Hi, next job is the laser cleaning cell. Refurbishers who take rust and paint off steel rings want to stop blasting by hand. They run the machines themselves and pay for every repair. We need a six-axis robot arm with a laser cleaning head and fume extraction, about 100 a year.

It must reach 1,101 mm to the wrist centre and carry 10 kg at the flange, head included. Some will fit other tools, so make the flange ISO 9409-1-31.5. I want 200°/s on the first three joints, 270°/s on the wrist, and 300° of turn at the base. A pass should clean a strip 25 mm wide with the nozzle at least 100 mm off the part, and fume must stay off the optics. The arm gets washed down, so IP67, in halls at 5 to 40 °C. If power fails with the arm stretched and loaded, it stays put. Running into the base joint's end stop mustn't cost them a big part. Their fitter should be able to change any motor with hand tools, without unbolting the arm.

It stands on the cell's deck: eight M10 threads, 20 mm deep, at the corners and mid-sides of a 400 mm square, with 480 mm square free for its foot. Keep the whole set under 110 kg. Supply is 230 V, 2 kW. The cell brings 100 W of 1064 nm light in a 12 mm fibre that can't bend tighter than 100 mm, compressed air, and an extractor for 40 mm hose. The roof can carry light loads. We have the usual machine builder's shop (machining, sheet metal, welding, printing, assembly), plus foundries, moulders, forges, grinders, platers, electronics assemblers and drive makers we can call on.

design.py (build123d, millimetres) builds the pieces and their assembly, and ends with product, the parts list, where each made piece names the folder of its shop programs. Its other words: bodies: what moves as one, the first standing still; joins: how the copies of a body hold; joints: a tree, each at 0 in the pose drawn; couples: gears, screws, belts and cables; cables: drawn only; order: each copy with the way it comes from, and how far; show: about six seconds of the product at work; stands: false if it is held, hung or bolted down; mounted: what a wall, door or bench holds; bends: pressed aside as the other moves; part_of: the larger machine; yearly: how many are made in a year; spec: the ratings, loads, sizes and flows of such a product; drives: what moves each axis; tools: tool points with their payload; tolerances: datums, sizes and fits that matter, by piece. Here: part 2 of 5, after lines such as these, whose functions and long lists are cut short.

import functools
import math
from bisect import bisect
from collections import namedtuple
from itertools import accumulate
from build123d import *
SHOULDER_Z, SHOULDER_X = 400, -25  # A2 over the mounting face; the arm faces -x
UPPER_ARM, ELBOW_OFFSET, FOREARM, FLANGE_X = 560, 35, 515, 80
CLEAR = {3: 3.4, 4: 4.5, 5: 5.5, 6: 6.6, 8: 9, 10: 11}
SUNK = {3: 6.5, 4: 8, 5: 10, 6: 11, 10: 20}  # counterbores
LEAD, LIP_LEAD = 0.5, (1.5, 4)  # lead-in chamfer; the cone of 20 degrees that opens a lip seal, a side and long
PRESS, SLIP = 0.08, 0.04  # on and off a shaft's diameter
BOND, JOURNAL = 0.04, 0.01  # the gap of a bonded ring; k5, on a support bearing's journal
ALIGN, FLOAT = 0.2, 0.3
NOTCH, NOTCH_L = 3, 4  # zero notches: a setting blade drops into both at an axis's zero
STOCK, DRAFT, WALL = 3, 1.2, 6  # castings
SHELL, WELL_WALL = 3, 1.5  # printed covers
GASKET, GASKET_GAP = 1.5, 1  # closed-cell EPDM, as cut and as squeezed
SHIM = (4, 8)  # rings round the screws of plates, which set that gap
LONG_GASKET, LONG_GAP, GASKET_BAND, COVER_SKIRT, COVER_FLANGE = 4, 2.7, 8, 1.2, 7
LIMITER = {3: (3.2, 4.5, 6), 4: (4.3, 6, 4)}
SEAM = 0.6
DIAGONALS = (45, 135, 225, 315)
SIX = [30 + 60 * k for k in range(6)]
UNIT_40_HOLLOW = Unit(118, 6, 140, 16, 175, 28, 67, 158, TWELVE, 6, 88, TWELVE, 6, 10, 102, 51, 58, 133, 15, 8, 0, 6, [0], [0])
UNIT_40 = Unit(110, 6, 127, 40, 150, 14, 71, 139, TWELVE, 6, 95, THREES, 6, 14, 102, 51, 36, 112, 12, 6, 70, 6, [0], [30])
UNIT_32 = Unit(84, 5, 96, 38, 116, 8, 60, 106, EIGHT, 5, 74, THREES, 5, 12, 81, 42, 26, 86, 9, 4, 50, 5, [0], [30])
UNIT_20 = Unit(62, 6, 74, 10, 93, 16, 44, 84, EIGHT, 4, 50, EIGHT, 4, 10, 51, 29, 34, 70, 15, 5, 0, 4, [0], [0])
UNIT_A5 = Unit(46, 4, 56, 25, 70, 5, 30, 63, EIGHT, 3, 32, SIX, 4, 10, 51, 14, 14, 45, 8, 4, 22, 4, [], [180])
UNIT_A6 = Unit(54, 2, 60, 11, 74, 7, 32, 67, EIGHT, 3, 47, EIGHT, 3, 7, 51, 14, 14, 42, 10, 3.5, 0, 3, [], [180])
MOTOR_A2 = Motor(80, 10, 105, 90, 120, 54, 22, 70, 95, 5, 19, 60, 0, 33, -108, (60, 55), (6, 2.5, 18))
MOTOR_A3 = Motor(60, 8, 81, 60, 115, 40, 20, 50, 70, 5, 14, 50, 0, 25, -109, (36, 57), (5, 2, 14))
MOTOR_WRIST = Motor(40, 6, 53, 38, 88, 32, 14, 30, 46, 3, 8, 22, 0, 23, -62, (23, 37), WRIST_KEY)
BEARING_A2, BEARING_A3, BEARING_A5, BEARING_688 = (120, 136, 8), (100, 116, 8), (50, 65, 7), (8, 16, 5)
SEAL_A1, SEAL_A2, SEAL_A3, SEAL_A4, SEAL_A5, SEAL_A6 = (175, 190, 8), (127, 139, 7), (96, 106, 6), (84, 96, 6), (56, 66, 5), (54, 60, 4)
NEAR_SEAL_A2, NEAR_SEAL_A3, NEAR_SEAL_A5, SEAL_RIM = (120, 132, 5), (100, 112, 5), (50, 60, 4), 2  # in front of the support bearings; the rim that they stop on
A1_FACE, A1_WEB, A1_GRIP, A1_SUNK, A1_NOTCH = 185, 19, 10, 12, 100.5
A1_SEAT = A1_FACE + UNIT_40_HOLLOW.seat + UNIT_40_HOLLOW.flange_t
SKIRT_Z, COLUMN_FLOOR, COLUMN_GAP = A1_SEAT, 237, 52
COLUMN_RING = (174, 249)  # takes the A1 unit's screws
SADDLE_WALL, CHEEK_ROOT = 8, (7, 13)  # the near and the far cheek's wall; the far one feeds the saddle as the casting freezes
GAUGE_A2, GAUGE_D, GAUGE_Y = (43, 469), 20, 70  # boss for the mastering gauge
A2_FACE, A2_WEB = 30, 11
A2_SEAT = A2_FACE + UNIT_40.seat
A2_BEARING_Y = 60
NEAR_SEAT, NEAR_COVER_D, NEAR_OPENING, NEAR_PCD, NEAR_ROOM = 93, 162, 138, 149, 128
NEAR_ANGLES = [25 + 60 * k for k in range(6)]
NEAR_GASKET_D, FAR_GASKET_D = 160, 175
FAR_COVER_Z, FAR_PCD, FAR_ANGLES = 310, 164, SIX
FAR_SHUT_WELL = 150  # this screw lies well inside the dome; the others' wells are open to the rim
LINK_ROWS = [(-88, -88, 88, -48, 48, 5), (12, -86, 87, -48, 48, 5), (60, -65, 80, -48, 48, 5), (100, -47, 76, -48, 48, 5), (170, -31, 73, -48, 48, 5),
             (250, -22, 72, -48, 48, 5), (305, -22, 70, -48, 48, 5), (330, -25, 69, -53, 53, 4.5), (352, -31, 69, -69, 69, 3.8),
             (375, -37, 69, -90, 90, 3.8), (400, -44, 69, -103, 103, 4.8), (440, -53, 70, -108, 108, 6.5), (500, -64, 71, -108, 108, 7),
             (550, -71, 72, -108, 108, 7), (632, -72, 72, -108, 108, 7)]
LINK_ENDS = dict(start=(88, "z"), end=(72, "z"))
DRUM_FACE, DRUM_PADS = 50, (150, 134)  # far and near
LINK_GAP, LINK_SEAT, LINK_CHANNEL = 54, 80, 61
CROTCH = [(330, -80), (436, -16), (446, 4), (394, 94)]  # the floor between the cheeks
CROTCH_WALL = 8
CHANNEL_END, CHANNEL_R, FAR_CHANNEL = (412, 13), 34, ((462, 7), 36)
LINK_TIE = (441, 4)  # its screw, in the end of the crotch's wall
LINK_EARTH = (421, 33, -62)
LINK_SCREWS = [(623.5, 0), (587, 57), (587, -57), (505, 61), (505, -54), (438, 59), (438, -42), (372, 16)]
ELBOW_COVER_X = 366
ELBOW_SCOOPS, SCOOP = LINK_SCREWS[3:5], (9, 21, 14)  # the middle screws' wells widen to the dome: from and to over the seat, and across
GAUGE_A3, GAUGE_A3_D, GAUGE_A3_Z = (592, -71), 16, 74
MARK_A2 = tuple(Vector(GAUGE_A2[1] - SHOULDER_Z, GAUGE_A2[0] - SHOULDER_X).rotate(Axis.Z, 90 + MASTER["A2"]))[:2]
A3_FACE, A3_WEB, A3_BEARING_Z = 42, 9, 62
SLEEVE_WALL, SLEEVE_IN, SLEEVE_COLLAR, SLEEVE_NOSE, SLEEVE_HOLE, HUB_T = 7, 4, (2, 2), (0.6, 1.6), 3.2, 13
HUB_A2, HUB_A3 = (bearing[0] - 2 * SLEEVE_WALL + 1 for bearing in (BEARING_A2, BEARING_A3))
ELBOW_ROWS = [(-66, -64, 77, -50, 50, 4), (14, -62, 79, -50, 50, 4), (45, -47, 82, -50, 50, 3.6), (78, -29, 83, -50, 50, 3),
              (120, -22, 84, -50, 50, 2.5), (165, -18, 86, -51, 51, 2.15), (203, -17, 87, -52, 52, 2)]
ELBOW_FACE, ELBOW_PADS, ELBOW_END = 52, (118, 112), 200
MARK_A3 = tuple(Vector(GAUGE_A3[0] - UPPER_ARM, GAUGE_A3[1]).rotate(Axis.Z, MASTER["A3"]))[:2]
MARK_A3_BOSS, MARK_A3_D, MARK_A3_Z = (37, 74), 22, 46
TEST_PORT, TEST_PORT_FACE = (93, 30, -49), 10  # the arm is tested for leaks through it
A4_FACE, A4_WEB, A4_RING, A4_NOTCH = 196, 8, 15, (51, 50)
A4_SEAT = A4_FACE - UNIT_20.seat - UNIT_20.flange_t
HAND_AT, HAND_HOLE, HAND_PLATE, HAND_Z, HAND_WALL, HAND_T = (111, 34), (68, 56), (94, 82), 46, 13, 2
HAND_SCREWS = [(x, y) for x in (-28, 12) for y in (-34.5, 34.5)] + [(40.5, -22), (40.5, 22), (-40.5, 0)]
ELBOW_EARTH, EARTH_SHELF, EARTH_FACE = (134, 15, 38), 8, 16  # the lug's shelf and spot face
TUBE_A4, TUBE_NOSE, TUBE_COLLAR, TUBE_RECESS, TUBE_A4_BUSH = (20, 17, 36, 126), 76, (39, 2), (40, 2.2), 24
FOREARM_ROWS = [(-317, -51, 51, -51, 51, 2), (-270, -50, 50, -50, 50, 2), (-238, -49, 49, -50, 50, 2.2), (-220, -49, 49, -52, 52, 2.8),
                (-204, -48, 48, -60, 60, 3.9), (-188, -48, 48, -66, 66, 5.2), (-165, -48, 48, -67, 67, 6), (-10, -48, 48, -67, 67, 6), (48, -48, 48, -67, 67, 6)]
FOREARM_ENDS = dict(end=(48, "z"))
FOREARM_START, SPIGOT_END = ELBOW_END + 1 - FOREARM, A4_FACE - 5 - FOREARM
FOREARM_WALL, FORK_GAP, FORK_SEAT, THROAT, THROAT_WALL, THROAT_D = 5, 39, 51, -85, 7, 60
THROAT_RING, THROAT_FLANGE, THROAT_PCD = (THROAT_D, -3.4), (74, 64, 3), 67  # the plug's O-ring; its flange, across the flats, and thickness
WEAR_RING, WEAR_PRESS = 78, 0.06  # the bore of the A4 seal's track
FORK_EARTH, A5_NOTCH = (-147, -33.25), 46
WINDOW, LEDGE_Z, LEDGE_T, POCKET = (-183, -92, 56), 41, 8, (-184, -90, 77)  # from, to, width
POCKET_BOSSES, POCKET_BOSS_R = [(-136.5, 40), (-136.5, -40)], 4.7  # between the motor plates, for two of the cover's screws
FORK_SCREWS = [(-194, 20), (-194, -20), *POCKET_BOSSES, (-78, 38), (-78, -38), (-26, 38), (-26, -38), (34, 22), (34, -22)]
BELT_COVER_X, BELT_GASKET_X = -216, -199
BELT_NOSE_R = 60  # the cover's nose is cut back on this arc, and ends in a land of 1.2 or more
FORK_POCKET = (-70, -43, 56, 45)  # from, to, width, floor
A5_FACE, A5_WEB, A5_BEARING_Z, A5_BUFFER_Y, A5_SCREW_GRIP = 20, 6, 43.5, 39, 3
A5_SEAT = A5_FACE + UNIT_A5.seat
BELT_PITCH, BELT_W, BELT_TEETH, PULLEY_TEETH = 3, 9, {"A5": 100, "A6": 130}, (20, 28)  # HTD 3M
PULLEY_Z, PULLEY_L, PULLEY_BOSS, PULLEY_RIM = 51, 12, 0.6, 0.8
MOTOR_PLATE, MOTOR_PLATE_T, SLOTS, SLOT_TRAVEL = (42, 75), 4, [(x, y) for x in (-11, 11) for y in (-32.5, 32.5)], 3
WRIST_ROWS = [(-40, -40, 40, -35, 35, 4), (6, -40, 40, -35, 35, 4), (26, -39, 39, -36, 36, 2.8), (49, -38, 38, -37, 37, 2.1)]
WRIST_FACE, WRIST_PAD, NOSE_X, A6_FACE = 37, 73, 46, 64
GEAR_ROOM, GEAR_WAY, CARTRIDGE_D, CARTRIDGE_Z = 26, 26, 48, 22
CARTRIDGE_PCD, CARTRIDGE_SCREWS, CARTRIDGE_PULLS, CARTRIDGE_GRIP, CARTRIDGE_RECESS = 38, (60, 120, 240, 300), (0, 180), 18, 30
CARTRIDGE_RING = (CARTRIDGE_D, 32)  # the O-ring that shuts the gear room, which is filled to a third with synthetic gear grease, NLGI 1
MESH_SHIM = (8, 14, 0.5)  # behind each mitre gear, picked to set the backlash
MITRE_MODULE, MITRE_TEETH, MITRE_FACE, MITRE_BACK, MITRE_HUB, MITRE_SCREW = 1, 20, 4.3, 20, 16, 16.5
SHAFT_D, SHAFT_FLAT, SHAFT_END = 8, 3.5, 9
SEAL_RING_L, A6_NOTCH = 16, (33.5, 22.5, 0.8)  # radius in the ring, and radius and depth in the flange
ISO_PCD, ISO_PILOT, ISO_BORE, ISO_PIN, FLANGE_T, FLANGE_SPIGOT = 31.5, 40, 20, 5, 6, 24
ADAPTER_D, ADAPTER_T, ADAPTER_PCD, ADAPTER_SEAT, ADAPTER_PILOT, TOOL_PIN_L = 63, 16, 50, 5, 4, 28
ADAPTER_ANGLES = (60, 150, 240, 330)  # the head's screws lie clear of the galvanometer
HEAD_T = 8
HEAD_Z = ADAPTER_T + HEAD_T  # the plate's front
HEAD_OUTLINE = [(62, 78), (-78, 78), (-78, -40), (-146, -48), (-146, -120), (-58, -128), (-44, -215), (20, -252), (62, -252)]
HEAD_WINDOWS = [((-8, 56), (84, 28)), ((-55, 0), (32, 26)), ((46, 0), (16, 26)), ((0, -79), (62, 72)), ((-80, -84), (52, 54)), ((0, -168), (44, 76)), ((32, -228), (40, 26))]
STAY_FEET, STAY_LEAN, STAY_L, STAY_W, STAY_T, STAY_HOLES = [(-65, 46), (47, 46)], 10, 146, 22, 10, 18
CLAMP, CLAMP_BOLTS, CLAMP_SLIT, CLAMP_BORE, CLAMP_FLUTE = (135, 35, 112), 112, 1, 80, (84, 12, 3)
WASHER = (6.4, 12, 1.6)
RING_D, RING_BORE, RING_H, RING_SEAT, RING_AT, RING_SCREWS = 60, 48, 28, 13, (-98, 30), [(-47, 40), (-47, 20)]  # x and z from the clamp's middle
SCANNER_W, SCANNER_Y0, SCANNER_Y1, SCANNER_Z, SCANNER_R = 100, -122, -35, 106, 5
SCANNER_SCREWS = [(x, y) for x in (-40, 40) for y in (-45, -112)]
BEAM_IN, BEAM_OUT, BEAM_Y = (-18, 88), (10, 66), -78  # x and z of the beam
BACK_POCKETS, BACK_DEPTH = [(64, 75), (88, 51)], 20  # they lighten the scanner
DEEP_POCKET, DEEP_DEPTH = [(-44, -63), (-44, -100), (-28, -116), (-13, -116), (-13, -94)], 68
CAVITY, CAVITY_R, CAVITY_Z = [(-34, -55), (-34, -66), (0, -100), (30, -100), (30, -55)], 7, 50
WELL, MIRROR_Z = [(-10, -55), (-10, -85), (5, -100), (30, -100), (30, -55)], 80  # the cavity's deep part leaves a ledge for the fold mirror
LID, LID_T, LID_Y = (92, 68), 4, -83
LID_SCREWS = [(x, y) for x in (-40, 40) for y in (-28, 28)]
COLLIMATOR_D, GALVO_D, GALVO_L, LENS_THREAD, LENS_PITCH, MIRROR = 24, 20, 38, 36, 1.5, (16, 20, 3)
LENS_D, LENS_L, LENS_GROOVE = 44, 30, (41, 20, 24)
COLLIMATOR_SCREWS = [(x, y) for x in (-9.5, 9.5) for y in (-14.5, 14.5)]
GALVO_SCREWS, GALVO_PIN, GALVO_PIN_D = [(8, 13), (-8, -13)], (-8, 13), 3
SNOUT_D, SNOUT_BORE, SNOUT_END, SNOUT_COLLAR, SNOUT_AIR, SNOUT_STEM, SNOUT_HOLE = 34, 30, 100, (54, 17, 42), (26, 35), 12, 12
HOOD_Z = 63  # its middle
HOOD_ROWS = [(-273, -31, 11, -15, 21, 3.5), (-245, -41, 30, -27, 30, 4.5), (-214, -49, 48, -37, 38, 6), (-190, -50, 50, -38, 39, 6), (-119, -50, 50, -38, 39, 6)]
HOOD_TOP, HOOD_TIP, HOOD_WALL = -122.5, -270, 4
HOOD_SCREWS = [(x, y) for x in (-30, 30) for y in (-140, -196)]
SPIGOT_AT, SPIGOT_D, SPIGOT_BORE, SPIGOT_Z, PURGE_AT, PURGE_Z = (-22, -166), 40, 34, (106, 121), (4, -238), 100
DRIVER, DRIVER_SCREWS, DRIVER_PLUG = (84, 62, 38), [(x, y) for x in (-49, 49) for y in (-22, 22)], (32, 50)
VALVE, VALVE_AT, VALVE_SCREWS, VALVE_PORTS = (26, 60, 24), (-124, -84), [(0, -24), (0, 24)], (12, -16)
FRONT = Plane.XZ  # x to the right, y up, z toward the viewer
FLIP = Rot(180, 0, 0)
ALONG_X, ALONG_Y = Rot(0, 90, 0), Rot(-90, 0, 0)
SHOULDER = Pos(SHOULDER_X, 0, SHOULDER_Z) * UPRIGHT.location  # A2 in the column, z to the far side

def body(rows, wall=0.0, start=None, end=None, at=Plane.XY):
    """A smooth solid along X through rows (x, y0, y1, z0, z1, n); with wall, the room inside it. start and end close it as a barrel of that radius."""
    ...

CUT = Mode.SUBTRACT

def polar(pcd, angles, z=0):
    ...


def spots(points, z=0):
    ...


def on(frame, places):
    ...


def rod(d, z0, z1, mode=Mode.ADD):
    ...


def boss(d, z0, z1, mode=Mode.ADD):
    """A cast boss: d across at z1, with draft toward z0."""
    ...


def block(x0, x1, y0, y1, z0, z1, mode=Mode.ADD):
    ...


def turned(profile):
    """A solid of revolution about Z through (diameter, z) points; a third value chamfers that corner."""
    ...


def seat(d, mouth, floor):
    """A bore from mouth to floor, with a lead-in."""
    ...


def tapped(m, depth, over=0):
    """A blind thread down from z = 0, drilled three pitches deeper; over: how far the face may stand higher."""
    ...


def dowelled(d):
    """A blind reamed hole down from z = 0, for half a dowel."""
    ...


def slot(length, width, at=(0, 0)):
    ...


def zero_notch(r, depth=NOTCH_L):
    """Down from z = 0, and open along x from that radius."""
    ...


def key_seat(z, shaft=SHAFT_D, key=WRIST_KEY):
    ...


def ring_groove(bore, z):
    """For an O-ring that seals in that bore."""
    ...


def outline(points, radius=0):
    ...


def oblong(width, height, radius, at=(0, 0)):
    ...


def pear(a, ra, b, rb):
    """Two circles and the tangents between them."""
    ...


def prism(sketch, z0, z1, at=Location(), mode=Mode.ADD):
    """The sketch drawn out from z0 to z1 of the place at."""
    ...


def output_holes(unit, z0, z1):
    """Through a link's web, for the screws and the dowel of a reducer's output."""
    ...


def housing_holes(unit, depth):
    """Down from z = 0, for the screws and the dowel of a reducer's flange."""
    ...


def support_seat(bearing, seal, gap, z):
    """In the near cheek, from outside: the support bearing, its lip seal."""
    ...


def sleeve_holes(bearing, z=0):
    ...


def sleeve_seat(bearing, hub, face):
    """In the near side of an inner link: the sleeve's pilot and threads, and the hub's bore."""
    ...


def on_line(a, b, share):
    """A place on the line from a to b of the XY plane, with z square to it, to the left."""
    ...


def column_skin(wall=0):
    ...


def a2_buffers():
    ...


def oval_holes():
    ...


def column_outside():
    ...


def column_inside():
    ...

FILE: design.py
def make_column():
    bearing_end = -A2_BEARING_Y - BEARING_A2[2]
    with BuildPart() as column:
        add(column_outside())
        add(column_inside(), mode=CUT)
        rod(300, 200, SKIRT_Z, CUT)
        seat(UNIT_40_HOLLOW.body, A1_SEAT, COLUMN_RING[1] + 1)
        with Locations(Pos(0, 0, A1_SEAT) * FLIP):
            housing_holes(UNIT_40_HOLLOW, 14)
            with Locations(Rot(0, 0, -90)):
                zero_notch(A1_NOTCH)
        block(-200, 200, A2_SEAT, 200, FAR_COVER_Z, 600, CUT)
        with Locations(SHOULDER):
            seat(UNIT_40.body, A2_SEAT, COLUMN_GAP - 1)
            rod(NEAR_COVER_D, -NEAR_SEAT, -200, CUT)
            rod(NEAR_OPENING, -NEAR_SEAT, bearing_end, CUT)
            support_seat(BEARING_A2, NEAR_SEAL_A2, COLUMN_GAP, A2_BEARING_Y)
            with Locations((0, 0, A2_SEAT)):
                housing_holes(UNIT_40, 12.5)
            with Locations(polar(FAR_PCD, FAR_ANGLES, A2_SEAT)):
                tapped(4, 9)
            with Locations(polar(NEAR_PCD, NEAR_ANGLES, -NEAR_SEAT)), Locations(FLIP):
                rod(4, -9, 0, CUT)
        with Locations(oval_holes()):
            tapped(5, 8)
        with Locations(Pos(GAUGE_A2[0], 0, GAUGE_A2[1]) * FRONT.location):
            rod(6, COLUMN_GAP, GAUGE_Y, CUT)
        with Locations(a2_buffers()):
            rod(6, -SADDLE_WALL - 3, 0, CUT)
    return column.part


def ring_gasket(outside, bore, screws, hole=LIMITER[4][1]):
    with BuildPart() as gasket:
        with BuildSketch():
            Circle(outside / 2)
            Circle(bore / 2, mode=CUT)
            with Locations(screws):
                Circle(hole / 2, mode=CUT)
        extrude(amount=GASKET)
    return gasket.part


def make_near_gasket():
    return ring_gasket(NEAR_GASKET_D, NEAR_OPENING, polar(NEAR_PCD, NEAR_ANGLES))


def make_far_gasket():
    return ring_gasket(FAR_GASKET_D, UNIT_40.flange + 2, polar(FAR_PCD, FAR_ANGLES))


def gasket_land(skin, seat_z, start):
    """Under a side cover, inside its skirt and from x = start on: the outer and the inner edge of the gasket's band."""
    rim = skin.intersect(Face.make_rect(2000, 2000, Plane.XY.offset(seat_z + LONG_GAP))).faces()[0].outer_wire()
    points = [Vector(p.X, p.Y) for p in rim.positions([k / 60 for k in range(60)])]
    inward = [Vector(0, 0, 1).cross(b - a).normalized() for a, b in zip(points[-1:] + points, points[1:] + points[:1])]
    sense = math.copysign(1, inward[0].dot(points[30] - points[0]))
    edges = []
    for inset in (0, GASKET_BAND):
        with BuildSketch() as land:
            with BuildLine():
                Spline([p + way * sense * (COVER_SKIRT + inset) for p, way in zip(points, inward)], periodic=True)
            make_face()
            with Locations((start + inset, 0)):
                Rectangle(1000, 1000, align=(Align.MIN, Align.CENTER), mode=Mode.INTERSECT)
        edges.append(land.sketch)
    return edges


def seal_outlines(skin, seat_z, start, openings, screws):
    """The gasket's outside, and its opening, which passes inside the screws and clears the link's own openings."""
    outer, inner = gasket_land(skin, seat_z, start)
    with BuildSketch() as opening:
        add(inner)
        with Locations(screws):
            Circle(LIMITER[3][1] / 2 + 3.5, mode=CUT)
        add(openings)
    return outer, opening.sketch


def seat_gasket(outer, opening, screws):
    """It sticks in the rebate of a side cover."""
    with BuildPart() as gasket:
        prism(outer, 0, LONG_GASKET)
        prism(opening, 0, LONG_GASKET, mode=CUT)
        with Locations(screws):
            rod(LIMITER[3][1], 0, LONG_GASKET, CUT)
    return gasket.part


def screw_wells(screws, m, seat_z, way):
    """Holes for a cover's limiters, and counterbores for its screws."""
    _, outside, length = LIMITER[m]
    with Locations(screws):
        rod(outside, seat_z, seat_z + way * 60, CUT)
        rod(SUNK[m], seat_z + way * length, seat_z + way * 60, CUT)


def open_wells(places, m, floor):
    """Where a well would leave a thin lip at the dome's side, it runs out along its place's x."""
    with Locations(places):
        block(0, 2 * SUNK[m], -SUNK[m] / 2, SUNK[m] / 2, floor, floor + 60, CUT)


def make_near_cover():
    rim, screws = -NEAR_SEAT - GASKET_GAP, polar(NEAR_PCD, NEAR_ANGLES)
    with BuildPart() as cover:
        add(SHOULDER.inverse() * column_skin())
        rod(NEAR_COVER_D - 2 * SEAM, rim, -200, Mode.INTERSECT)
        add(turned([(0, rim), (NEAR_ROOM, rim), (NEAR_ROOM, rim - 4), (NEAR_ROOM - 28, rim - 9), (0, rim - 9)]), mode=CUT)
        with Locations(screws):  # seats for the heads, where the dome falls away
            rod(10, rim, -NEAR_SEAT - LIMITER[4][2])
        screw_wells(screws, 4, -NEAR_SEAT, -1)
    return cover.part


def make_far_cover():
    rim, screws = A2_SEAT + GASKET_GAP, polar(FAR_PCD, FAR_ANGLES)
    with BuildPart() as cover:
        add(SHOULDER.inverse() * column_skin())
        block(FAR_COVER_Z + SEAM - SHOULDER_Z, 200, -200, 200, rim, 200, Mode.INTERSECT)
        add(turned([(0, rim), (UNIT_40.flange + 2, rim), (UNIT_40.flange + 2, rim + 20), (UNIT_40.body + 6, rim + 28), (UNIT_40.body - 16, rim + 32), (0, rim + 32)]), mode=CUT)
        with BuildPart(mode=CUT):
            add(SHOULDER.inverse() * column_skin(SHELL))
            block(FAR_COVER_Z + SEAM + SHELL - SHOULDER_Z, 60, -200, 200, rim + SHELL, 200, Mode.INTERSECT)
            with Locations(screws):
                rod(SUNK[4] + 2 * SHELL, rim, 200, CUT)
        screw_wells(screws, 4, A2_SEAT, 1)
        open_wells([Rot(0, 0, angle) * Pos(FAR_PCD / 2, 0) for angle in FAR_ANGLES if angle != FAR_SHUT_WELL], 4, A2_SEAT + LIMITER[4][2])
    return cover.part


# ================================================================ upper arm
@functools.cache
def link_skin(wall=0):
    return body(LINK_ROWS, wall, **LINK_ENDS)


def crotch(wall=0):
    """What lies between the cheeks; with wall, the wall round it too."""
    with BuildSketch() as sketch:
        add(outline(CROTCH + [(670, 110), (670, -110)]))
        if wall:
            offset(amount=wall, kind=Kind.INTERSECTION)
    return sketch.sketch


def a3_buffers():
    return [on_line(a, b, share) for a, b, share in ((CROTCH[1], CROTCH[0], 0.18), (CROTCH[3], CROTCH[2], 0.6))]


def near_channel():
    return pear((UPPER_ARM, 0), BEARING_A3[1] / 2 - 2, CHANNEL_END, CHANNEL_R)


@functools.cache
def link_outside():
    with BuildPart() as link:
        add(link_skin())
        block(-200, 800, -200, 200, -LINK_SEAT - STOCK, LINK_SEAT + STOCK, Mode.INTERSECT)
        for d, way in zip(DRUM_PADS, (1, -1)):
            boss(d, way * 30, way * (DRUM_FACE + STOCK))
        with Locations(GAUGE_A3):
            boss(GAUGE_A3_D, 0, -GAUGE_A3_Z)
        with Locations(MARK_A2):
            boss(13, -25, -48)
    return link.part


@functools.cache
def link_inside():
    bearing_end = -A3_BEARING_Z - BEARING_A3[2]
    with BuildPart() as core:
        add(link_skin(WALL))
        block(-200, 800, -200, 200, -LINK_SEAT + 9, LINK_SEAT - 9, Mode.INTERSECT)
        prism(crotch(CROTCH_WALL), -200, 200, mode=CUT)
        add(turned([(0, A2_FACE - A2_WEB - 2), (UNIT_40.out + 10, A2_FACE - A2_WEB - 2), (DRUM_PADS[0] + 6, 44), (0, 44)]), mode=CUT)  # hub of A2
        rod(DRUM_PADS[1], HUB_T - DRUM_FACE, -60, CUT)
        with Locations(MARK_A2):
            rod(14, -34, -60, CUT)
        with BuildPart():  # cable channel in the near cheek
            prism(near_channel(), -LINK_CHANNEL, -110)
            with Locations((UPPER_ARM, 0)):
                rod(BEARING_A3[1] + 12, 0, bearing_end, CUT)
        with Locations(LINK_EARTH):
            rod(EARTH_FACE - 2, -2, 17, CUT)
        prism(pear(*FAR_CHANNEL, CHANNEL_END, CHANNEL_R), LINK_CHANNEL, 110)
        prism(crotch(), -LINK_GAP, LINK_GAP)
        rod(HUB_A2 - 2 * STOCK, -80, 0)
        rod(MOTOR_A2.pilot - 2 * STOCK, 0, 80)
        rod(UNIT_40.out - 2 * STOCK, A2_FACE + STOCK, 80)
        rod(UNIT_40.body - 2 * STOCK, A2_FACE + UNIT_40.proud + STOCK, 80)
        with Locations((UPPER_ARM, 0)):
            rod(UNIT_32.body - 2 * STOCK, 0, 110)
            rod(NEAR_SEAL_A3[0], -110, 0)
    return core.part


def make_upper_arm():
    web, bearing_end = A2_FACE - A2_WEB, -A3_BEARING_Z - BEARING_A3[2]
    with BuildPart() as link:
        add(link_outside())
        add(link_inside(), mode=CUT)
        for way in (1, -1):
            rod(170, way * DRUM_FACE, way * 60, CUT)
            block(300, 700, -100, 100, way * LINK_SEAT, way * 100, CUT)
        seat(SEAL_A2[1], DRUM_FACE, DRUM_FACE - SEAL_A2[2])
        rod(UNIT_40.out + 1, A2_FACE, DRUM_FACE, CUT)
        rod(UNIT_40.body + 2, A2_FACE + UNIT_40.proud - 1, DRUM_FACE, CUT)
        sleeve_seat(BEARING_A2, HUB_A2, DRUM_FACE)
        rod(HUB_A2 - 0.2, web - 3, web, CUT)
        seat(MOTOR_A2.pilot, web, A2_FACE)  # centres motor and reducer, and is cut in line with the sleeve's seat
        output_holes(UNIT_40, web, A2_FACE)
        with Locations(polar(MOTOR_A2.pcd, DIAGONALS)):
            rod(MOTOR_A2.m, web, A2_FACE, CUT)
        with Locations((UPPER_ARM, 0)):
            seat(UNIT_32.body, LINK_SEAT, LINK_GAP - 1)
            rod(BEARING_A3[1] + 2, -LINK_SEAT, bearing_end, CUT)
            support_seat(BEARING_A3, NEAR_SEAL_A3, LINK_GAP, A3_BEARING_Z)
            with Locations((0, 0, LINK_SEAT)):
                housing_holes(UNIT_32, 10)
        with Locations(spots(LINK_SCREWS[:-1])), Locations(Pos(0, 0, LINK_SEAT), FLIP * Pos(0, 0, LINK_SEAT)):
            tapped(3, 7)
        with Locations(LINK_SCREWS[-1]):  # the thread at each cover's tip goes through the seat's ledge, and its thread lock seals it
            rod(3, -LINK_SEAT, LINK_SEAT, CUT)
        with Locations(GAUGE_A3):
            rod(6, -GAUGE_A3_Z, -LINK_GAP, CUT)
        with Locations(Pos(*LINK_EARTH) * FLIP):
            rod(EARTH_FACE, 0, 3, CUT)
            tapped(5, 11)
        with Locations(Pos(*MARK_A2, -48) * FLIP, Pos(*LINK_TIE, -LINK_CHANNEL) * FLIP):
            tapped(4, 8)
        with Locations(a3_buffers()):
            rod(6, -CROTCH_WALL - 1, 0, CUT)
    return link.part


def scoop(seat_z, wall=0):
    low, high, d = SCOOP
    add(turned([(0, seat_z + low), (SUNK[3] + 2 * wall, seat_z + low), (d + 2 * wall, seat_z + high), (d + 2 * wall, seat_z + 50), (0, seat_z + 50)]), mode=CUT)


def side_cover(skin, room, seat_z, screws, start, outer, opening, scoops=()):
    """A domed cover on the far side, cut from a link's skin. Its flange has the gasket's outline."""
    rim = seat_z + GASKET_GAP
    with BuildPart() as cover:
        add(skin)
        block(start, 800, -200, 200, rim, 200, Mode.INTERSECT)
        with BuildPart(mode=CUT):
            add(room)
            block(-800, 800, -200, 200, -200, seat_z + COVER_FLANGE, CUT)
            with Locations(spots(screws)):
                rod(SUNK[3] + 2 * WELL_WALL, seat_z, seat_z + 50, CUT)
            for at in scoops:
                with Locations(at):
                    scoop(seat_z, WELL_WALL)
        with Locations(spots(screws)):  # seats for the washers, where the dome falls away
            rod(8, seat_z + LONG_GAP, seat_z + LIMITER[3][2])
        prism(outer, seat_z, seat_z + LONG_GAP, mode=CUT)
        prism(opening, seat_z, seat_z + COVER_FLANGE, mode=CUT)
        screw_wells(spots(screws), 3, seat_z, 1)
        for at in scoops:
            with Locations(at):
                scoop(seat_z)
    return cover.part


@functools.cache
def elbow_seal():
    return seal_outlines(link_skin(), LINK_SEAT, ELBOW_COVER_X + 1, [Pos(UPPER_ARM, 0) * Circle(BEARING_A3[1] / 2 + 1)], LINK_SCREWS)


@functools.cache
def make_far_elbow_cover():
    return side_cover(link_skin(), link_skin(SHELL), LINK_SEAT, LINK_SCREWS, ELBOW_COVER_X, *elbow_seal(), ELBOW_SCOOPS)


def make_near_elbow_cover():
    with BuildPart() as cover:
        add(make_far_elbow_cover())
        mirror(about=Plane.XY, mode=Mode.REPLACE)
    return cover.part


def make_elbow_gasket():
    return seat_gasket(*elbow_seal(), LINK_SCREWS)


def sleeve_profile(bearing, face, bearing_z, stock=0):
    """Screwed to the floor of its pilot in the inner link. Its nose opens the lip seal, which runs on its journal, and its collar holds
    the support bearing's inner ring. stock: for grinding."""
    d, z0, z1 = bearing[0], face - SLEEVE_IN, bearing_z + bearing[2]
    bore, collar, end = d - 2 * SLEEVE_WALL, d + 2 * SLEEVE_COLLAR[0], z1 + SLEEVE_COLLAR[1]
    spigot, d = d - SLIP / 2 + stock, d + JOURNAL + stock
    return [(bore, z0, 0.3), (spigot - 2 * SLEEVE_NOSE[0], z0), (spigot, z0 + SLEEVE_NOSE[1]), (spigot, face + LEAD), (d, face + 1.5), (d, z1, LEAD - stock / 2),
            (collar, z1), (collar, end, LEAD), (bore, end, LEAD)]


def sleeve(bearing, face, bearing_z):
    with BuildPart() as ring:
        add(turned(sleeve_profile(bearing, face, bearing_z)))
        with Locations(sleeve_holes(bearing)):
            rod(SLEEVE_HOLE, 0, 100, CUT)
    return ring.part


def make_a2_sleeve():
    return sleeve(BEARING_A2, DRUM_FACE, A2_BEARING_Y)


def make_a3_sleeve():
    return sleeve(BEARING_A3, ELBOW_FACE, A3_BEARING_Z)


# ================================================================ elbow housing
A4_AXIS = Pos(0, ELBOW_OFFSET, 0) * ALONG_X


def hand_pad(more):
    return oblong(HAND_PLATE[0] + more, HAND_PLATE[1] + more, 8 + more / 2, HAND_AT)


@functools.cache
def elbow_outside():
    with BuildPart() as elbow:
        add(body(ELBOW_ROWS, start=(66, "z")))
        for d, way in zip(ELBOW_PADS, (1, -1)):
            boss(d, way * 20, way * (ELBOW_FACE + STOCK))
        with Locations(MARK_A3_BOSS):
            boss(MARK_A3_D, 0, -MARK_A3_Z)
        add(Solid.extrude_taper((Pos(0, 0, 20) * hand_pad(3)).face(), (0, 0, HAND_Z + STOCK - 20), DRAFT))
    return elbow.part


@functools.cache
def elbow_inside():
    with BuildPart() as core:
        add(body(ELBOW_ROWS, WALL - 1, start=(66, "z")))
        block(A4_SEAT - A4_RING, 300, -100, 200, -100, 100, CUT)
        rod(ELBOW_PADS[0] - 6, A3_FACE - A3_WEB - 2, 60, CUT)
        rod(ELBOW_PADS[1] - 2, HUB_T - ELBOW_FACE, -60, CUT)
        with Locations(MARK_A3):
            rod(14, -33, -60, CUT)
        prism(hand_pad(0), HAND_Z - HAND_WALL, 60, mode=CUT)
        block(0, HAND_AT[0], -100, 200, HAND_Z - WALL, 60, CUT)  # a full wall under the cover's recess, from the hub to the pad
        prism(oblong(*HAND_HOLE, 8, HAND_AT), 0, 80)
        with Locations(ELBOW_EARTH):
            block(-6, 13, -30, 9, -EARTH_SHELF, 2, CUT)
        rod(HUB_A3 - 2 * STOCK, -80, 0)
        rod(MOTOR_A3.pilot - 2 * STOCK, 0, 80)
        rod(UNIT_32.out - 2 * STOCK, A3_FACE + STOCK, 80)
        with Locations(A4_AXIS):
            rod(UNIT_20.body + 3, HAND_AT[0] + HAND_HOLE[0] / 2 - 2, A4_SEAT - A4_RING)  # round the motor's flange
            rod(UNIT_20.body - 2 * STOCK, A4_SEAT - A4_RING - 1, ELBOW_END + 30)
            rod(UNIT_20.flange + 1 - 2 * STOCK, A4_SEAT + STOCK, ELBOW_END + 30)
    return core.part


def make_elbow_housing():
    web = A3_FACE - A3_WEB
    with BuildPart() as elbow:
        add(elbow_outside())
        add(elbow_inside(), mode=CUT)
        for way in (1, -1):
            rod(140, way * ELBOW_FACE, way * 60, CUT)
        seat(SEAL_A3[1], ELBOW_FACE, ELBOW_FACE - SEAL_A3[2])
        rod(UNIT_32.out + 1, A3_FACE, ELBOW_FACE, CUT)
        sleeve_seat(BEARING_A3, HUB_A3, ELBOW_FACE)
        rod(HUB_A3 - 0.2, web - 3, web, CUT)
        seat(MOTOR_A3.pilot, web, A3_FACE)  # centres motor and reducer, and is cut in line with the sleeve's seat
        output_holes(UNIT_32, web, A3_FACE)
        with Locations(polar(MOTOR_A3.pcd, DIAGONALS)):
            rod(5, web, A3_FACE, CUT)
        with Locations(A4_AXIS):
            rod(140, ELBOW_END, ELBOW_END + 10, CUT)
            seat(SEAL_A4[1], ELBOW_END, ELBOW_END - SEAL_A4[2])
            rod(UNIT_20.flange + 1, A4_SEAT, ELBOW_END - SEAL_A4[2], CUT)
            seat(UNIT_20.body, A4_SEAT, A4_SEAT - A4_RING - 1)
            with Locations((0, 0, A4_SEAT)):
                housing_holes(UNIT_20, 10.5)
            with Locations(Pos(0, 0, ELBOW_END) * Rot(0, 0, 180)):
                zero_notch(A4_NOTCH[0])
        prism(hand_pad(7), HAND_Z, 60, mode=CUT)
        with Locations(HAND_AT), Locations(spots(HAND_SCREWS, HAND_Z)):
            tapped(4, 8)
        with Locations(ELBOW_EARTH):
            rod(EARTH_FACE, 0, 3, CUT)
            rod(5, -EARTH_SHELF, 0, CUT)
        with Locations(Pos(*MARK_A3, -MARK_A3_Z) * FLIP):
            tapped(4, 8)
        with Locations(TEST_PORT):
            rod(TEST_PORT_FACE, -3, 0, CUT)
            rod(4, 0, WALL, CUT)
    return elbow.part


def hand_face(hole):
    with BuildSketch() as face:
        RectangleRounded(*HAND_PLATE, 8)
        with Locations(HAND_SCREWS):
            Circle(hole / 2, mode=CUT)
    return face.sketch


def make_hand_hole_cover():
    with BuildPart() as cover:
        with BuildSketch():
            add(hand_face(CLEAR[4]))
        extrude(amount=HAND_T)
    return cover.part


def make_hand_hole_gasket():
    with BuildPart() as gasket:
        with BuildSketch():
            add(hand_face(SHIM[1]))
            RectangleRounded(*HAND_HOLE, 8, mode=CUT)
        extrude(amount=GASKET)
    return gasket.part


def tube_a4_profile():
    """Its collar is shut in between the forearm's web and the A4 unit. It runs back into the motor's bush, and on into the forearm, where it grips the leads."""
    (d, bore, plug, length), (collar, high) = TUBE_A4, TUBE_COLLAR
    return [(bore, -length, LEAD), (d, -length, LEAD), (d, 0), (collar, 0), (collar, high), (plug + PRESS, high), (plug + PRESS, A4_WEB, LEAD),
            (d, A4_WEB), (d, TUBE_NOSE, LEAD), (bore, TUBE_NOSE, LEAD)]


def make_a4_guide_tube():
    with BuildPart() as tube:
        add(turned(tube_a4_profile()))
    return tube.part


# ================================================================ forearm
FORK_WEB = A4_FACE + A4_WEB - FOREARM  # the web's inner face

@functools.cache
def forearm_skin(wall=0):
    return body(FOREARM_ROWS, wall, **FOREARM_ENDS)


def span(sizes, radius):
    return oblong(sizes[1] - sizes[0], sizes[2], radius, ((sizes[0] + sizes[1]) / 2, 0))


def motor_pocket():
    with BuildSketch() as pocket:
        add(span(POCKET, 7))
        with Locations(POCKET_BOSSES):
            Circle(POCKET_BOSS_R, mode=CUT)
        fillet([v for v in pocket.vertices() if abs(v.X - POCKET_BOSSES[0][0]) < POCKET_BOSS_R], 7)
    return pocket.sketch


def belt_centres(teeth):
    small, large = (n * BELT_PITCH / (2 * math.pi) for n in PULLEY_TEETH)
    free = teeth * BELT_PITCH - math.pi * (small + large)
    return (free + math.sqrt(free ** 2 - 8 * (large - small) ** 2)) / 4


def wrist_motor_places():
    """The faces of the A5 and A6 motors, shafts outward."""
    return [Pos(-belt_centres(BELT_TEETH["A5"]), 0, LEDGE_Z), FLIP * Pos(-belt_centres(BELT_TEETH["A6"]), 0, LEDGE_Z)]


def a5_buffers():
    return [Pos(THROAT, y, 0) * ALONG_X for y in (-A5_BUFFER_Y, A5_BUFFER_Y)]


@functools.cache
def forearm_outside():
    with BuildPart() as fork:
        add(forearm_skin())
        block(-400, 100, -100, 100, -FORK_SEAT - STOCK, FORK_SEAT + STOCK, Mode.INTERSECT)
        with Locations(ALONG_X):
            rod(WEAR_RING + 2 * STOCK, SPIGOT_END - STOCK - 1, FOREARM_START)
    return fork.part


@functools.cache
def forearm_inside():
    with BuildPart() as core:
        add(forearm_skin(FOREARM_WALL))
        block(FORK_WEB + 2, THROAT - THROAT_WALL, -100, 100, -100, 100, Mode.INTERSECT)
        for way in (1, -1):  # ledges for the motor plates, and the wall under each cover's nose
            block(POCKET[0] - 4, 0, -100, 100, way * (LEDGE_Z - LEDGE_T), way * 100, CUT)
            block(POCKET[0] - 45, 0, -100, 100, way * (FORK_SEAT - 10), way * 100, CUT)
        prism(span(WINDOW, 8), -80, 80)
        block(THROAT, 80, -75, 75, -FORK_GAP, FORK_GAP)
        rod(UNIT_A5.body - 2 * STOCK, -80, 80)
        with Locations(ALONG_X):
            rod(TUBE_A4[2] - 2 * STOCK, SPIGOT_END - 30, FORK_WEB + 3)
            rod(THROAT_D - 2 * STOCK, THROAT - THROAT_WALL - 1, THROAT + 1)
    return core.part


def make_forearm():
    with BuildPart() as fork:
        add(forearm_outside())
        add(forearm_inside(), mode=CUT)
        for way in (1, -1):
            block(-260, 100, -100, 100, way * FORK_SEAT, way * 100, CUT)
            prism(motor_pocket(), way * LEDGE_Z, way * 60, mode=CUT)
            prism(span(FORK_POCKET, 7), way * FORK_POCKET[3], way * 60, mode=CUT)
        rod(UNIT_A5.flange + 1, A5_SEAT, FORK_SEAT, CUT)
        seat(UNIT_A5.body, A5_SEAT, FORK_GAP - 1)
        seat(BEARING_A5[1] + ALIGN, -FORK_SEAT, FLOAT - A5_BEARING_Z)
        seat(NEAR_SEAL_A5[1], FLOAT - A5_BEARING_Z, -FORK_GAP + 1)
        prism(slot(20, NOTCH, (-FORK_GAP + 1, 0)), A5_NOTCH, 60, ALONG_X, CUT)
        with Locations(FORK_EARTH):
            rod(5, LEDGE_Z - LEDGE_T, LEDGE_Z, CUT)
        with Locations(polar(UNIT_A5.pcd, UNIT_A5.screws)):
            rod(3, FORK_GAP, A5_SEAT, CUT)
        with Locations(wrist_motor_places()), Locations(spots(SLOTS)):
            rod(3, -LEDGE_T, 0, CUT)
        with Locations(spots(FORK_SCREWS)), Locations(Pos(0, 0, FORK_SEAT), FLIP * Pos(0, 0, FORK_SEAT)):
            tapped(3, 7)
        with Locations(ALONG_X):
            add(turned([(0, -400), (140, -400), (140, FOREARM_START), (WEAR_RING + WEAR_PRESS, FOREARM_START), (WEAR_RING + WEAR_PRESS, SPIGOT_END, LEAD), (0, SPIGOT_END)]), mode=CUT)
            with Locations(Pos(0, 0, FOREARM_START) * FLIP * Rot(0, 0, 180)):
                zero_notch(A4_NOTCH[1])
            seat(UNIT_20.out, SPIGOT_END, A4_FACE - FOREARM)
            rod(TUBE_A4[2], A4_FACE - FOREARM, FORK_WEB, CUT)
            rod(TUBE_RECESS[0], A4_FACE - FOREARM, A4_FACE - FOREARM + TUBE_RECESS[1], CUT)
            rod(UNIT_20.out_pcd + SUNK[4], FORK_WEB, FORK_WEB + 3, CUT)
            output_holes(UNIT_20, A4_FACE - FOREARM, FORK_WEB)
            seat(THROAT_D, THROAT, THROAT - THROAT_WALL - 1)
            with Locations(polar(THROAT_PCD, DIAGONALS)):
                rod(3, THROAT - THROAT_WALL - 1, THROAT, CUT)
        with Locations(a5_buffers()):
            rod(4, -THROAT_WALL - 1, 0, CUT)
    return fork.part


@functools.cache
def belt_seal():
    return seal_outlines(forearm_skin(), FORK_SEAT, BELT_GASKET_X, [motor_pocket(), Circle((UNIT_A5.flange + 1) / 2)], FORK_SCREWS)


@functools.cache
def make_belt_cover():
    with BuildPart() as cap:
        add(forearm_skin())
        prism(slot(-2 * BELT_COVER_X, 2 * BELT_NOSE_R), FORK_SEAT + GASKET_GAP, 100, mode=Mode.INTERSECT)
    dome = side_cover(cap.part, forearm_skin(SHELL - 0.5), FORK_SEAT, FORK_SCREWS, FOREARM_START, *belt_seal())
    outward = [Pos(x, y) * Rot(0, 0, math.degrees(math.atan2(y, max(x, 0)))) for x, y in FORK_SCREWS if x > WINDOW[0]]
    with BuildPart() as cover:
        add(dome)
        open_wells(outward, 3, FORK_SEAT + LIMITER[3][2])
    return cover.part


def make_belt_gasket():
    return seat_gasket(*belt_seal(), FORK_SCREWS)


def wear_ring_profile(stock=0):
    """stock: for grinding."""
    d, bore, wide = SEAL_A4[0] + stock, WEAR_RING - stock, FOREARM_START - SPIGOT_END
    return [(bore, 0, 0.3 + stock / 2), (d, 0, 1 + stock / 2), (d, wide, 0.3 + stock / 2), (bore, wide, LEAD + stock / 2)]


def make_wear_ring():
    with BuildPart() as ring:
        add(turned(wear_ring_profile()))
    return ring.part


def throat_plug_profile():
    d, (flange, _, thick) = THROAT_D - 2 * SLIP, THROAT_FLANGE
    return [(0, -THROAT_WALL), (d, -THROAT_WALL, 0.8), (d, 0), (flange, 0), (flange, thick, LEAD), (0, thick)]


def make_throat_plug():
    flange, flats, thick = THROAT_FLANGE
    with BuildPart() as plug:
        add(turned(throat_plug_profile()))
        ring_groove(*THROAT_RING)
        block(-flange, flange, -flats / 2, flats / 2, -THROAT_WALL, thick, Mode.INTERSECT)  # clears the buffers
        with Locations(polar(THROAT_PCD, DIAGONALS)):
            rod(CLEAR[3], 0, thick, CUT)
    return plug.part


def make_motor_plate():
    with BuildPart() as plate:
        with BuildSketch():
            RectangleRounded(*MOTOR_PLATE, 7)
            Circle(MOTOR_WRIST.pilot / 2 + 0.1, mode=CUT)
            with Locations(polar(MOTOR_WRIST.pcd, DIAGONALS)):
                Circle(CLEAR[3] / 2, mode=CUT)
            with Locations(SLOTS):
                SlotCenterToCenter(SLOT_TRAVEL, CLEAR[3], mode=CUT)
        extrude(amount=MOTOR_PLATE_T)
    return plate.part


# ================================================================ wrist
@functools.cache
def wrist_outside():
    with BuildPart() as wrist:
        add(body(WRIST_ROWS, start=(40, "z")))
        for way in (1, -1):
            boss(WRIST_PAD, way * 12, way * (WRIST_FACE + STOCK))
    return wrist.part


@functools.cache
def wrist_inside():
    with BuildPart() as core:
        rod(CARTRIDGE_D - 2 * STOCK, -55, -CARTRIDGE_Z - STOCK)
        rod(UNIT_A5.spigot - 2 * STOCK, -55, 55)
        rod(UNIT_A5.body - 2 * STOCK, A5_FACE + 6, 55)
        with Locations(ALONG_X):
            rod(GEAR_WAY, 0, NOSE_X + 25)
    return core.part


def make_wrist_body():
    web = A5_FACE - A5_WEB
    with BuildPart() as wrist:
        add(wrist_outside())
        add(wrist_inside(), mode=CUT)
        for way in (1, -1):
            rod(90, way * WRIST_FACE, way * 50, CUT)
        seat(SEAL_A5[1], WRIST_FACE, WRIST_FACE - SEAL_A5[2])
        rod(UNIT_A5.body + 2, A5_FACE + 3, WRIST_FACE, CUT)
        rod(UNIT_A5.out + 1, A5_FACE, WRIST_FACE, CUT)
        seat(CARTRIDGE_D, -WRIST_FACE, -CARTRIDGE_Z)
        rod(GEAR_ROOM, -CARTRIDGE_Z, web, CUT)
        rod(UNIT_A5.spigot, web, A5_FACE, CUT)  # centres the reducer, and is cut in line with the cartridge's seat
        with Locations(polar(UNIT_A5.out_pcd, UNIT_A5.out_angles)):
            rod(CLEAR[4], web, A5_FACE, CUT)
            rod(SUNK[4], -CARTRIDGE_Z, web, CUT)
        with Locations(polar(UNIT_A5.out_pcd, UNIT_A5.out_pins, A5_FACE)):
            dowelled(UNIT_A5.pin)
        with Locations(polar(CARTRIDGE_PCD, CARTRIDGE_SCREWS, -CARTRIDGE_Z)), Locations(FLIP):
            tapped(3, 8)
        with Locations(ALONG_X):
            rod(120, NOSE_X, NOSE_X + 10, CUT)
            seat(UNIT_A6.body, NOSE_X, A6_FACE - UNIT_A6.length - 0.5)
            with Locations(polar(UNIT_A6.pcd, UNIT_A6.screws, NOSE_X)):
                tapped(3, 8)
    return wrist.part


def mitre_housing_profile(stock=0):
    """Slides into the wrist body on an O-ring and is screwed to the bore's floor; the lip seal runs on its journal. stock: for grinding."""
    spigot, d, od = CARTRIDGE_D - SLIP / 2 + stock, BEARING_A5[0] + JOURNAL + stock, BEARING_688[1] + BOND - stock
    width, way, collar, z1, end = BEARING_688[2], BEARING_688[1] - 2, BEARING_A5[0] + 3, A5_BEARING_Z + BEARING_A5[2], PULLEY_Z + 1
    return [(od, CARTRIDGE_Z, 0.3 + stock / 2), (spigot, CARTRIDGE_Z, LEAD + stock / 2), (spigot, WRIST_FACE + LEAD), (d, WRIST_FACE + 1.5), (d, z1, LEAD - stock / 2), (collar, z1), (collar, end, 0.3),
            (CARTRIDGE_RECESS, end, 0.3), (CARTRIDGE_RECESS, PULLEY_Z), (od, PULLEY_Z, 0.3 + stock / 2), (od, PULLEY_Z - width), (way, PULLEY_Z - width), (way, CARTRIDGE_Z + width), (od, CARTRIDGE_Z + width)]


def make_mitre_housing():
    with BuildPart() as housing:
        add(turned(mitre_housing_profile()))
        ring_groove(*CARTRIDGE_RING)
        with Locations(polar(CARTRIDGE_PCD, CARTRIDGE_SCREWS, CARTRIDGE_Z)):
            rod(CLEAR[3], 0, CARTRIDGE_GRIP, CUT)
            rod(SUNK[3], CARTRIDGE_GRIP, PULLEY_Z, CUT)
        with Locations(polar(CARTRIDGE_PCD, CARTRIDGE_PULLS, PULLEY_Z + 1)):  # for a puller
            tapped(4, 8)
    return housing.part


GEAR_SHOULDER = MITRE_BACK + MESH_SHIM[2]


def mitre_shaft_profile():
    d, end = SHAFT_D - BOND, PULLEY_Z + PULLEY_L
    return [(0, SHAFT_END), (d, SHAFT_END, LEAD), (d, GEAR_SHOULDER), (SHAFT_D + 2, GEAR_SHOULDER), (SHAFT_D + 2, CARTRIDGE_Z), (d, CARTRIDGE_Z), (d, end, LEAD), (0, end)]


SHAFT_FLATS = [(MITRE_SCREW - 2.5, MITRE_SCREW + 2.5), (PULLEY_Z + 4, PULLEY_Z + 9)]
SHAFT_KEYS = [(SHAFT_END + GEAR_SHOULDER) / 2, PULLEY_Z + PULLEY_L / 2]


def make_mitre_shaft():
    with BuildPart() as shaft:
        add(turned(mitre_shaft_profile()))
        for z0, z1 in SHAFT_FLATS:  # for the set screws
            block(SHAFT_FLAT, SHAFT_D, -SHAFT_D, SHAFT_D, z0, z1, CUT)
        for z in SHAFT_KEYS:
            key_seat(z)
    return shaft.part


def seal_ring_profile():
    od, bore = UNIT_A6.flange, UNIT_A6.body
    return [(bore, 0, LEAD), (od, 0, 0.3), (od, SEAL_RING_L, LEAD), (bore, SEAL_RING_L, 0.3)]


def make_seal_ring():
    with BuildPart() as ring:
        add(turned(seal_ring_profile()))
        with Locations(polar(UNIT_A6.pcd, UNIT_A6.screws)):
            rod(CLEAR[3], 0, SEAL_RING_L, CUT)
        with Locations(Pos(0, 0, SEAL_RING_L) * Rot(0, 0, 180)):  # meets the fork's notch at A5's zero, and the flange's at A6's
            zero_notch(A6_NOTCH[0])
    return ring.part


def tool_flange_profile():
    back, d = A6_FACE - FLANGE_X, SEAL_A6[0]
    return [(0, back - 2), (FLANGE_SPIGOT - SLIP, back - 2, LEAD), (FLANGE_SPIGOT - SLIP, back), (d, back, LEAD), (d, back + FLANGE_T, 0.3),
            (ISO_PILOT, back + FLANGE_T), (ISO_PILOT, 0, LEAD), (ISO_BORE, 0, LEAD), (ISO_BORE, -6), (0, -6)]


def make_tool_flange():
    with BuildPart() as flange:  # ISO 9409-1-31.5-4-M5, with three more threads
        add(turned(tool_flange_profile()))
        output_holes(UNIT_A6, A6_FACE - FLANGE_X, A6_FACE - FLANGE_X + FLANGE_T)
        with Locations((0, 0, A6_FACE - FLANGE_X + FLANGE_T)):
            zero_notch(*A6_NOTCH[1:])
        with Locations(polar(ISO_PCD, range(45, 360, 45))):
            tapped(5, 9)
        with Locations(polar(ISO_PCD, [0])):
            rod(ISO_PIN, A6_FACE - FLANGE_X, 0, CUT)
    return flange.part


# ================================================================ laser head
def tool_adapter_profile():
    pilot = ISO_BORE - 1.5 * SLIP  # into the ISO 9409-1 flange, and into the head plate
    return [(0, -5), (pilot, -5, LEAD), (pilot, 0), (ADAPTER_D, 0, LEAD), (ADAPTER_D, ADAPTER_T, LEAD), (pilot, ADAPTER_T),
            (pilot, ADAPTER_T + ADAPTER_PILOT, LEAD), (0, ADAPTER_T + ADAPTER_PILOT)]


def make_tool_adapter():
    with BuildPart() as adapter:
        add(turned(tool_adapter_profile()))
        with Locations(polar(ISO_PCD, DIAGONALS)):
            rod(CLEAR[5], 0, ADAPTER_T, CUT)
            rod(SUNK[5], ADAPTER_SEAT, ADAPTER_T, CUT)
        with Locations(polar(ISO_PCD, [0])):
            rod(ISO_PIN, 0, ADAPTER_T, CUT)
        with Locations(polar(ADAPTER_PCD, ADAPTER_ANGLES)):
            rod(5, 0, ADAPTER_T, CUT)
    return adapter.part


def stay_places():
    return [Pos(x, y, HEAD_Z) * Rot(0, 0, 90 - STAY_LEAN) for x, y in STAY_FEET]


def stay_screws():
    return [place * Pos(x, 0, 0) for place in stay_places() for x in (0, STAY_HOLES)]


def valve_screws():
    return [Pos(*VALVE_AT) * place for place in spots(VALVE_SCREWS, HEAD_Z)]


def make_head_plate():
    with BuildPart() as plate:
        with BuildSketch(Plane.XY.offset(ADAPTER_T)):
            add(outline(HEAD_OUTLINE, 10))
            for at, size in HEAD_WINDOWS:
                add(oblong(*size, 7, at), mode=CUT)
        extrude(amount=HEAD_T)
        seat(ISO_BORE, ADAPTER_T, HEAD_Z)
        with Locations(polar(ISO_PCD, [0])):
            rod(ISO_PIN, ADAPTER_T, HEAD_Z, CUT)
        with Locations(polar(ADAPTER_PCD, ADAPTER_ANGLES)):
            rod(CLEAR[5], ADAPTER_T, HEAD_Z, CUT)
            rod(SUNK[5], HEAD_Z - 5, HEAD_Z, CUT)
        for m, screws in ((5, SCANNER_SCREWS), (4, HOOD_SCREWS)):
            with Locations(spots(screws, ADAPTER_T)):
                rod(CLEAR[m], 0, HEAD_T, CUT)
                rod(SUNK[m], 0, m, CUT)
        for m, places in ((5, stay_screws()), (4, valve_screws() + spots(DRIVER_SCREWS, HEAD_Z))):  # threads
            with Locations(places):
                rod(m, -HEAD_T, 0, CUT)
    return plate.part


def make_stay():
    with BuildPart() as stay:
        prism(oblong(STAY_L + STAY_W, STAY_W, 5, (STAY_L / 2, 0)), 0, STAY_T)
        with Locations((0, 0), (STAY_HOLES, 0)):
            rod(CLEAR[5], 0, STAY_T, CUT)
        with Locations((STAY_L, 0)):  # thread
            rod(6, 0, STAY_T, CUT)
    return stay.part


def make_clamp_half():
    """The conduit runs along y; this half lies above the slit."""
    width, height, depth = CLAMP
    with BuildPart() as half:
        with BuildSketch(Plane.XZ.offset(-height / 2)):
            RectangleRounded(width, depth, 6)
            Circle(CLAMP_BORE / 2, mode=CUT)
        extrude(amount=height)
        block(-width, width, -height, height, -depth, CLAMP_SLIT / 2, CUT)
        prism(oblong(*CLAMP_FLUTE[:2], 4), depth / 2 - CLAMP_FLUTE[2], depth, mode=CUT)
        with Locations((-CLAMP_BOLTS / 2, 0), (CLAMP_BOLTS / 2, 0)):
            rod(CLEAR[6], 0, depth / 2, CUT)
            rod(WASHER[1] + 1, depth / 2 - 1, depth / 2, CUT)
        with Locations([Pos(x, -height / 2, z) * FRONT.location for x, z in RING_SCREWS]):
            tapped(5, 14)
    return half.part


def make_hose_ring():
    """Hangs under the clamp: x and y are the clamp's x and z."""
    (x0, y0), (_, y1) = RING_SCREWS
    with BuildPart() as ring:
        with BuildSketch():
            with Locations(RING_AT):
                Circle(RING_D / 2)
            add(oblong(x0 + 9 - RING_AT[0], abs(y1 - y0) + 18, 6, ((x0 + 9 + RING_AT[0]) / 2, RING_AT[1])))
            fillet([v for v in vertices() if abs(math.dist((v.X, v.Y), RING_AT) - RING_D / 2) < 0.01 and v.X > RING_AT[0] and abs(v.Y - RING_AT[1]) > 1], 7)
        extrude(amount=RING_H)
        with Locations(RING_AT):
            seat(RING_BORE, RING_H, 0)
        with Locations(RING_SCREWS):
            rod(CLEAR[5], 0, RING_H, CUT)
            rod(SUNK[5], RING_SEAT, RING_H, CUT)
    return ring.part


def optic_places():
    """Collimator, both galvanometers and field lens: each on the scanner's outside, z outward."""
    return [Pos(BEAM_IN[0], SCANNER_Y1, BEAM_IN[1]) * ALONG_Y, Pos(BEAM_OUT[0], SCANNER_Y1, BEAM_IN[1]) * ALONG_Y,
            Pos(SCANNER_W / 2, BEAM_Y, BEAM_OUT[1]) * ALONG_X * Rot(0, 0, 90), Pos(BEAM_OUT[0], SCANNER_Y0, BEAM_OUT[1]) * FRONT.location]


def optic_screws():
    """Of the collimator and both galvanometers."""
    return [on(place, spots(holes)) for place, holes in zip(optic_places(), (COLLIMATOR_SCREWS, GALVO_SCREWS, GALVO_SCREWS))]


def galvo_pins():
    return [place * Pos(*GALVO_PIN) for place in optic_places()[1:3]]


def back_pockets():
    """Each outline, with its depth."""
    middle = (0, (SCANNER_Y0 + SCANNER_Y1) / 2)
    return [(oblong(*size, CAVITY_R, middle), BACK_DEPTH) for size in BACK_POCKETS] + [(outline(DEEP_POCKET, CAVITY_R), DEEP_DEPTH)]


def make_scanner_body():
    with BuildPart() as scanner:
        prism(oblong(SCANNER_W, SCANNER_Y1 - SCANNER_Y0, SCANNER_R, (0, (SCANNER_Y0 + SCANNER_Y1) / 2)), HEAD_Z, SCANNER_Z)
        prism(outline(CAVITY, CAVITY_R), MIRROR_Z, SCANNER_Z, mode=CUT)
        prism(outline(WELL, CAVITY_R), CAVITY_Z, MIRROR_Z, mode=CUT)
        for pocket, depth in back_pockets():
            prism(pocket, HEAD_Z, HEAD_Z + depth, mode=CUT)
        for place, d in zip(optic_places(), (COLLIMATOR_D, GALVO_D, GALVO_D)):
            with Locations(place):
                seat(d, 0, -27)
        with Locations(optic_places()[3]):  # thread for the field lens
            rod(LENS_THREAD, -10, 0, CUT)
            rod(LENS_THREAD - LENS_PITCH, -14, 0, CUT)
            rod(22, -30, 0, CUT)
        with Locations(sum(optic_screws(), [])):
            tapped(3, 7)
        with Locations(galvo_pins()):
            dowelled(GALVO_PIN_D)
        with Locations(spots(SCANNER_SCREWS, HEAD_Z)), Locations(FLIP):
            tapped(5, 11)
        with Locations((0, LID_Y, SCANNER_Z)), Locations(spots(LID_SCREWS)):
            tapped(4, 9)
    return scanner.part


def make_scanner_lid():
    with BuildPart() as lid:
        with BuildSketch():
            RectangleRounded(*LID, SCANNER_R)
            with Locations(LID_SCREWS):
                Circle(CLEAR[4] / 2, mode=CUT)
        extrude(amount=LID_T)
    return lid.part


def make_lid_gasket():
    with BuildPart() as gasket:
        with BuildSketch():
            RectangleRounded(*LID, SCANNER_R)
            add(Pos(0, -LID_Y) * outline(CAVITY, CAVITY_R), mode=CUT)
            with Locations(LID_SCREWS):
                Circle(SHIM[1] / 2, mode=CUT)
        extrude(amount=GASKET)
    return gasket.part


def snout_profile():
    (collar, z0, z1), socket = SNOUT_COLLAR, LENS_D + 0.1
    return [(socket, z0, LEAD), (collar, z0, LEAD), (collar, z1, LEAD), (SNOUT_D, z1), (SNOUT_D, SNOUT_END, LEAD), (SNOUT_BORE, SNOUT_END, 0.3), (SNOUT_BORE, LENS_L), (socket, LENS_L)]


def snout_places():
    """The purge fitting's seat, and where the set screw bears in the lens's groove."""
    return [Pos(0, r, z) * ALONG_Y for r, z in (SNOUT_AIR, (LENS_GROOVE[0] / 2, sum(LENS_GROOVE[1:]) / 2))]


def make_lens_snout():
    air, screw = snout_places()
    with BuildPart() as snout:
        add(turned(snout_profile()))
        with Locations(air):
            rod(SNOUT_HOLE, 0, 5, CUT)
            rod(5, -SNOUT_AIR[0], 0, CUT)
        with Locations(screw):
            rod(3, 0, 10, CUT)
    return snout.part


SNOUT_FITTING = (BEAM_OUT[0], SCANNER_Y0 - SNOUT_AIR[1], BEAM_OUT[1] + SNOUT_AIR[0])
HOOD_PLANE = Plane(origin=(0, 0, HOOD_Z), x_dir=(0, 1, 0), z_dir=(0, 0, 1))


@functools.cache
def hood_outside():
    with BuildPart() as hood:
        add(body(HOOD_ROWS, at=HOOD_PLANE))
        with Locations(spots(HOOD_SCREWS)):
            boss(12, HOOD_Z - 20, HEAD_Z - STOCK)
        with Locations(SPIGOT_AT):
            boss(SPIGOT_D + 4, HOOD_Z + 20, SPIGOT_Z[1] + STOCK)
        with Locations(PURGE_AT):
            boss(14, HOOD_Z + 20, PURGE_Z + STOCK)
    return hood.part


@functools.cache
def hood_inside():
    first, last = HOOD_ROWS[0], HOOD_ROWS[-1]
    with BuildPart() as core:
        add(body([(first[0] - 20, *first[1:]), *HOOD_ROWS, (last[0] + 20, *last[1:])], HOOD_WALL, at=HOOD_PLANE))
        with Locations(spots(HOOD_SCREWS)):
            rod(12, 0, HEAD_Z + 9, CUT)
        with Locations(SPIGOT_AT):
            rod(SPIGOT_BORE - 2 * STOCK, HOOD_Z, SPIGOT_Z[1] + 20)
    return core.part


def make_suction_hood():
    with BuildPart() as hood:
        add(hood_outside())
        add(hood_inside(), mode=CUT)
        block(-100, 100, HOOD_TIP, HOOD_TOP, HEAD_Z, SPIGOT_Z[1], Mode.INTERSECT)
        with Locations(SPIGOT_AT):
            add(turned([(SPIGOT_D, SPIGOT_Z[0]), (60, SPIGOT_Z[0]), (60, SPIGOT_Z[1]), (SPIGOT_D, SPIGOT_Z[1])]), mode=CUT)
            rod(SPIGOT_BORE, HOOD_Z + 15, SPIGOT_Z[1], CUT)
        with Locations(PURGE_AT):
            rod(24, PURGE_Z, PURGE_Z + 5, CUT)
            rod(5, HOOD_Z + 15, PURGE_Z, CUT)
        with Locations(SNOUT_FITTING):
            rod(SNOUT_HOLE, 0, 20, CUT)
        with Locations(spots(HOOD_SCREWS)):
            rod(4, HEAD_Z, HEAD_Z + 10, CUT)
    return hood.part


# ================================================================ bought: fasteners
CAP_HEAD = {3: 5.5, 4: 7, 5: 8.5, 6: 10, 8: 13, 10: 16}
BUTTON_HEAD = {3: (5.7, 1.65), 4: (7.6, 2.2)}


def hexagon(across, z0, z1, mode=Mode.ADD):
    corners = [place.position for place in polar(across / math.cos(math.pi / 6), SIX)]
    prism(outline(corners), z0, z1, mode=mode)
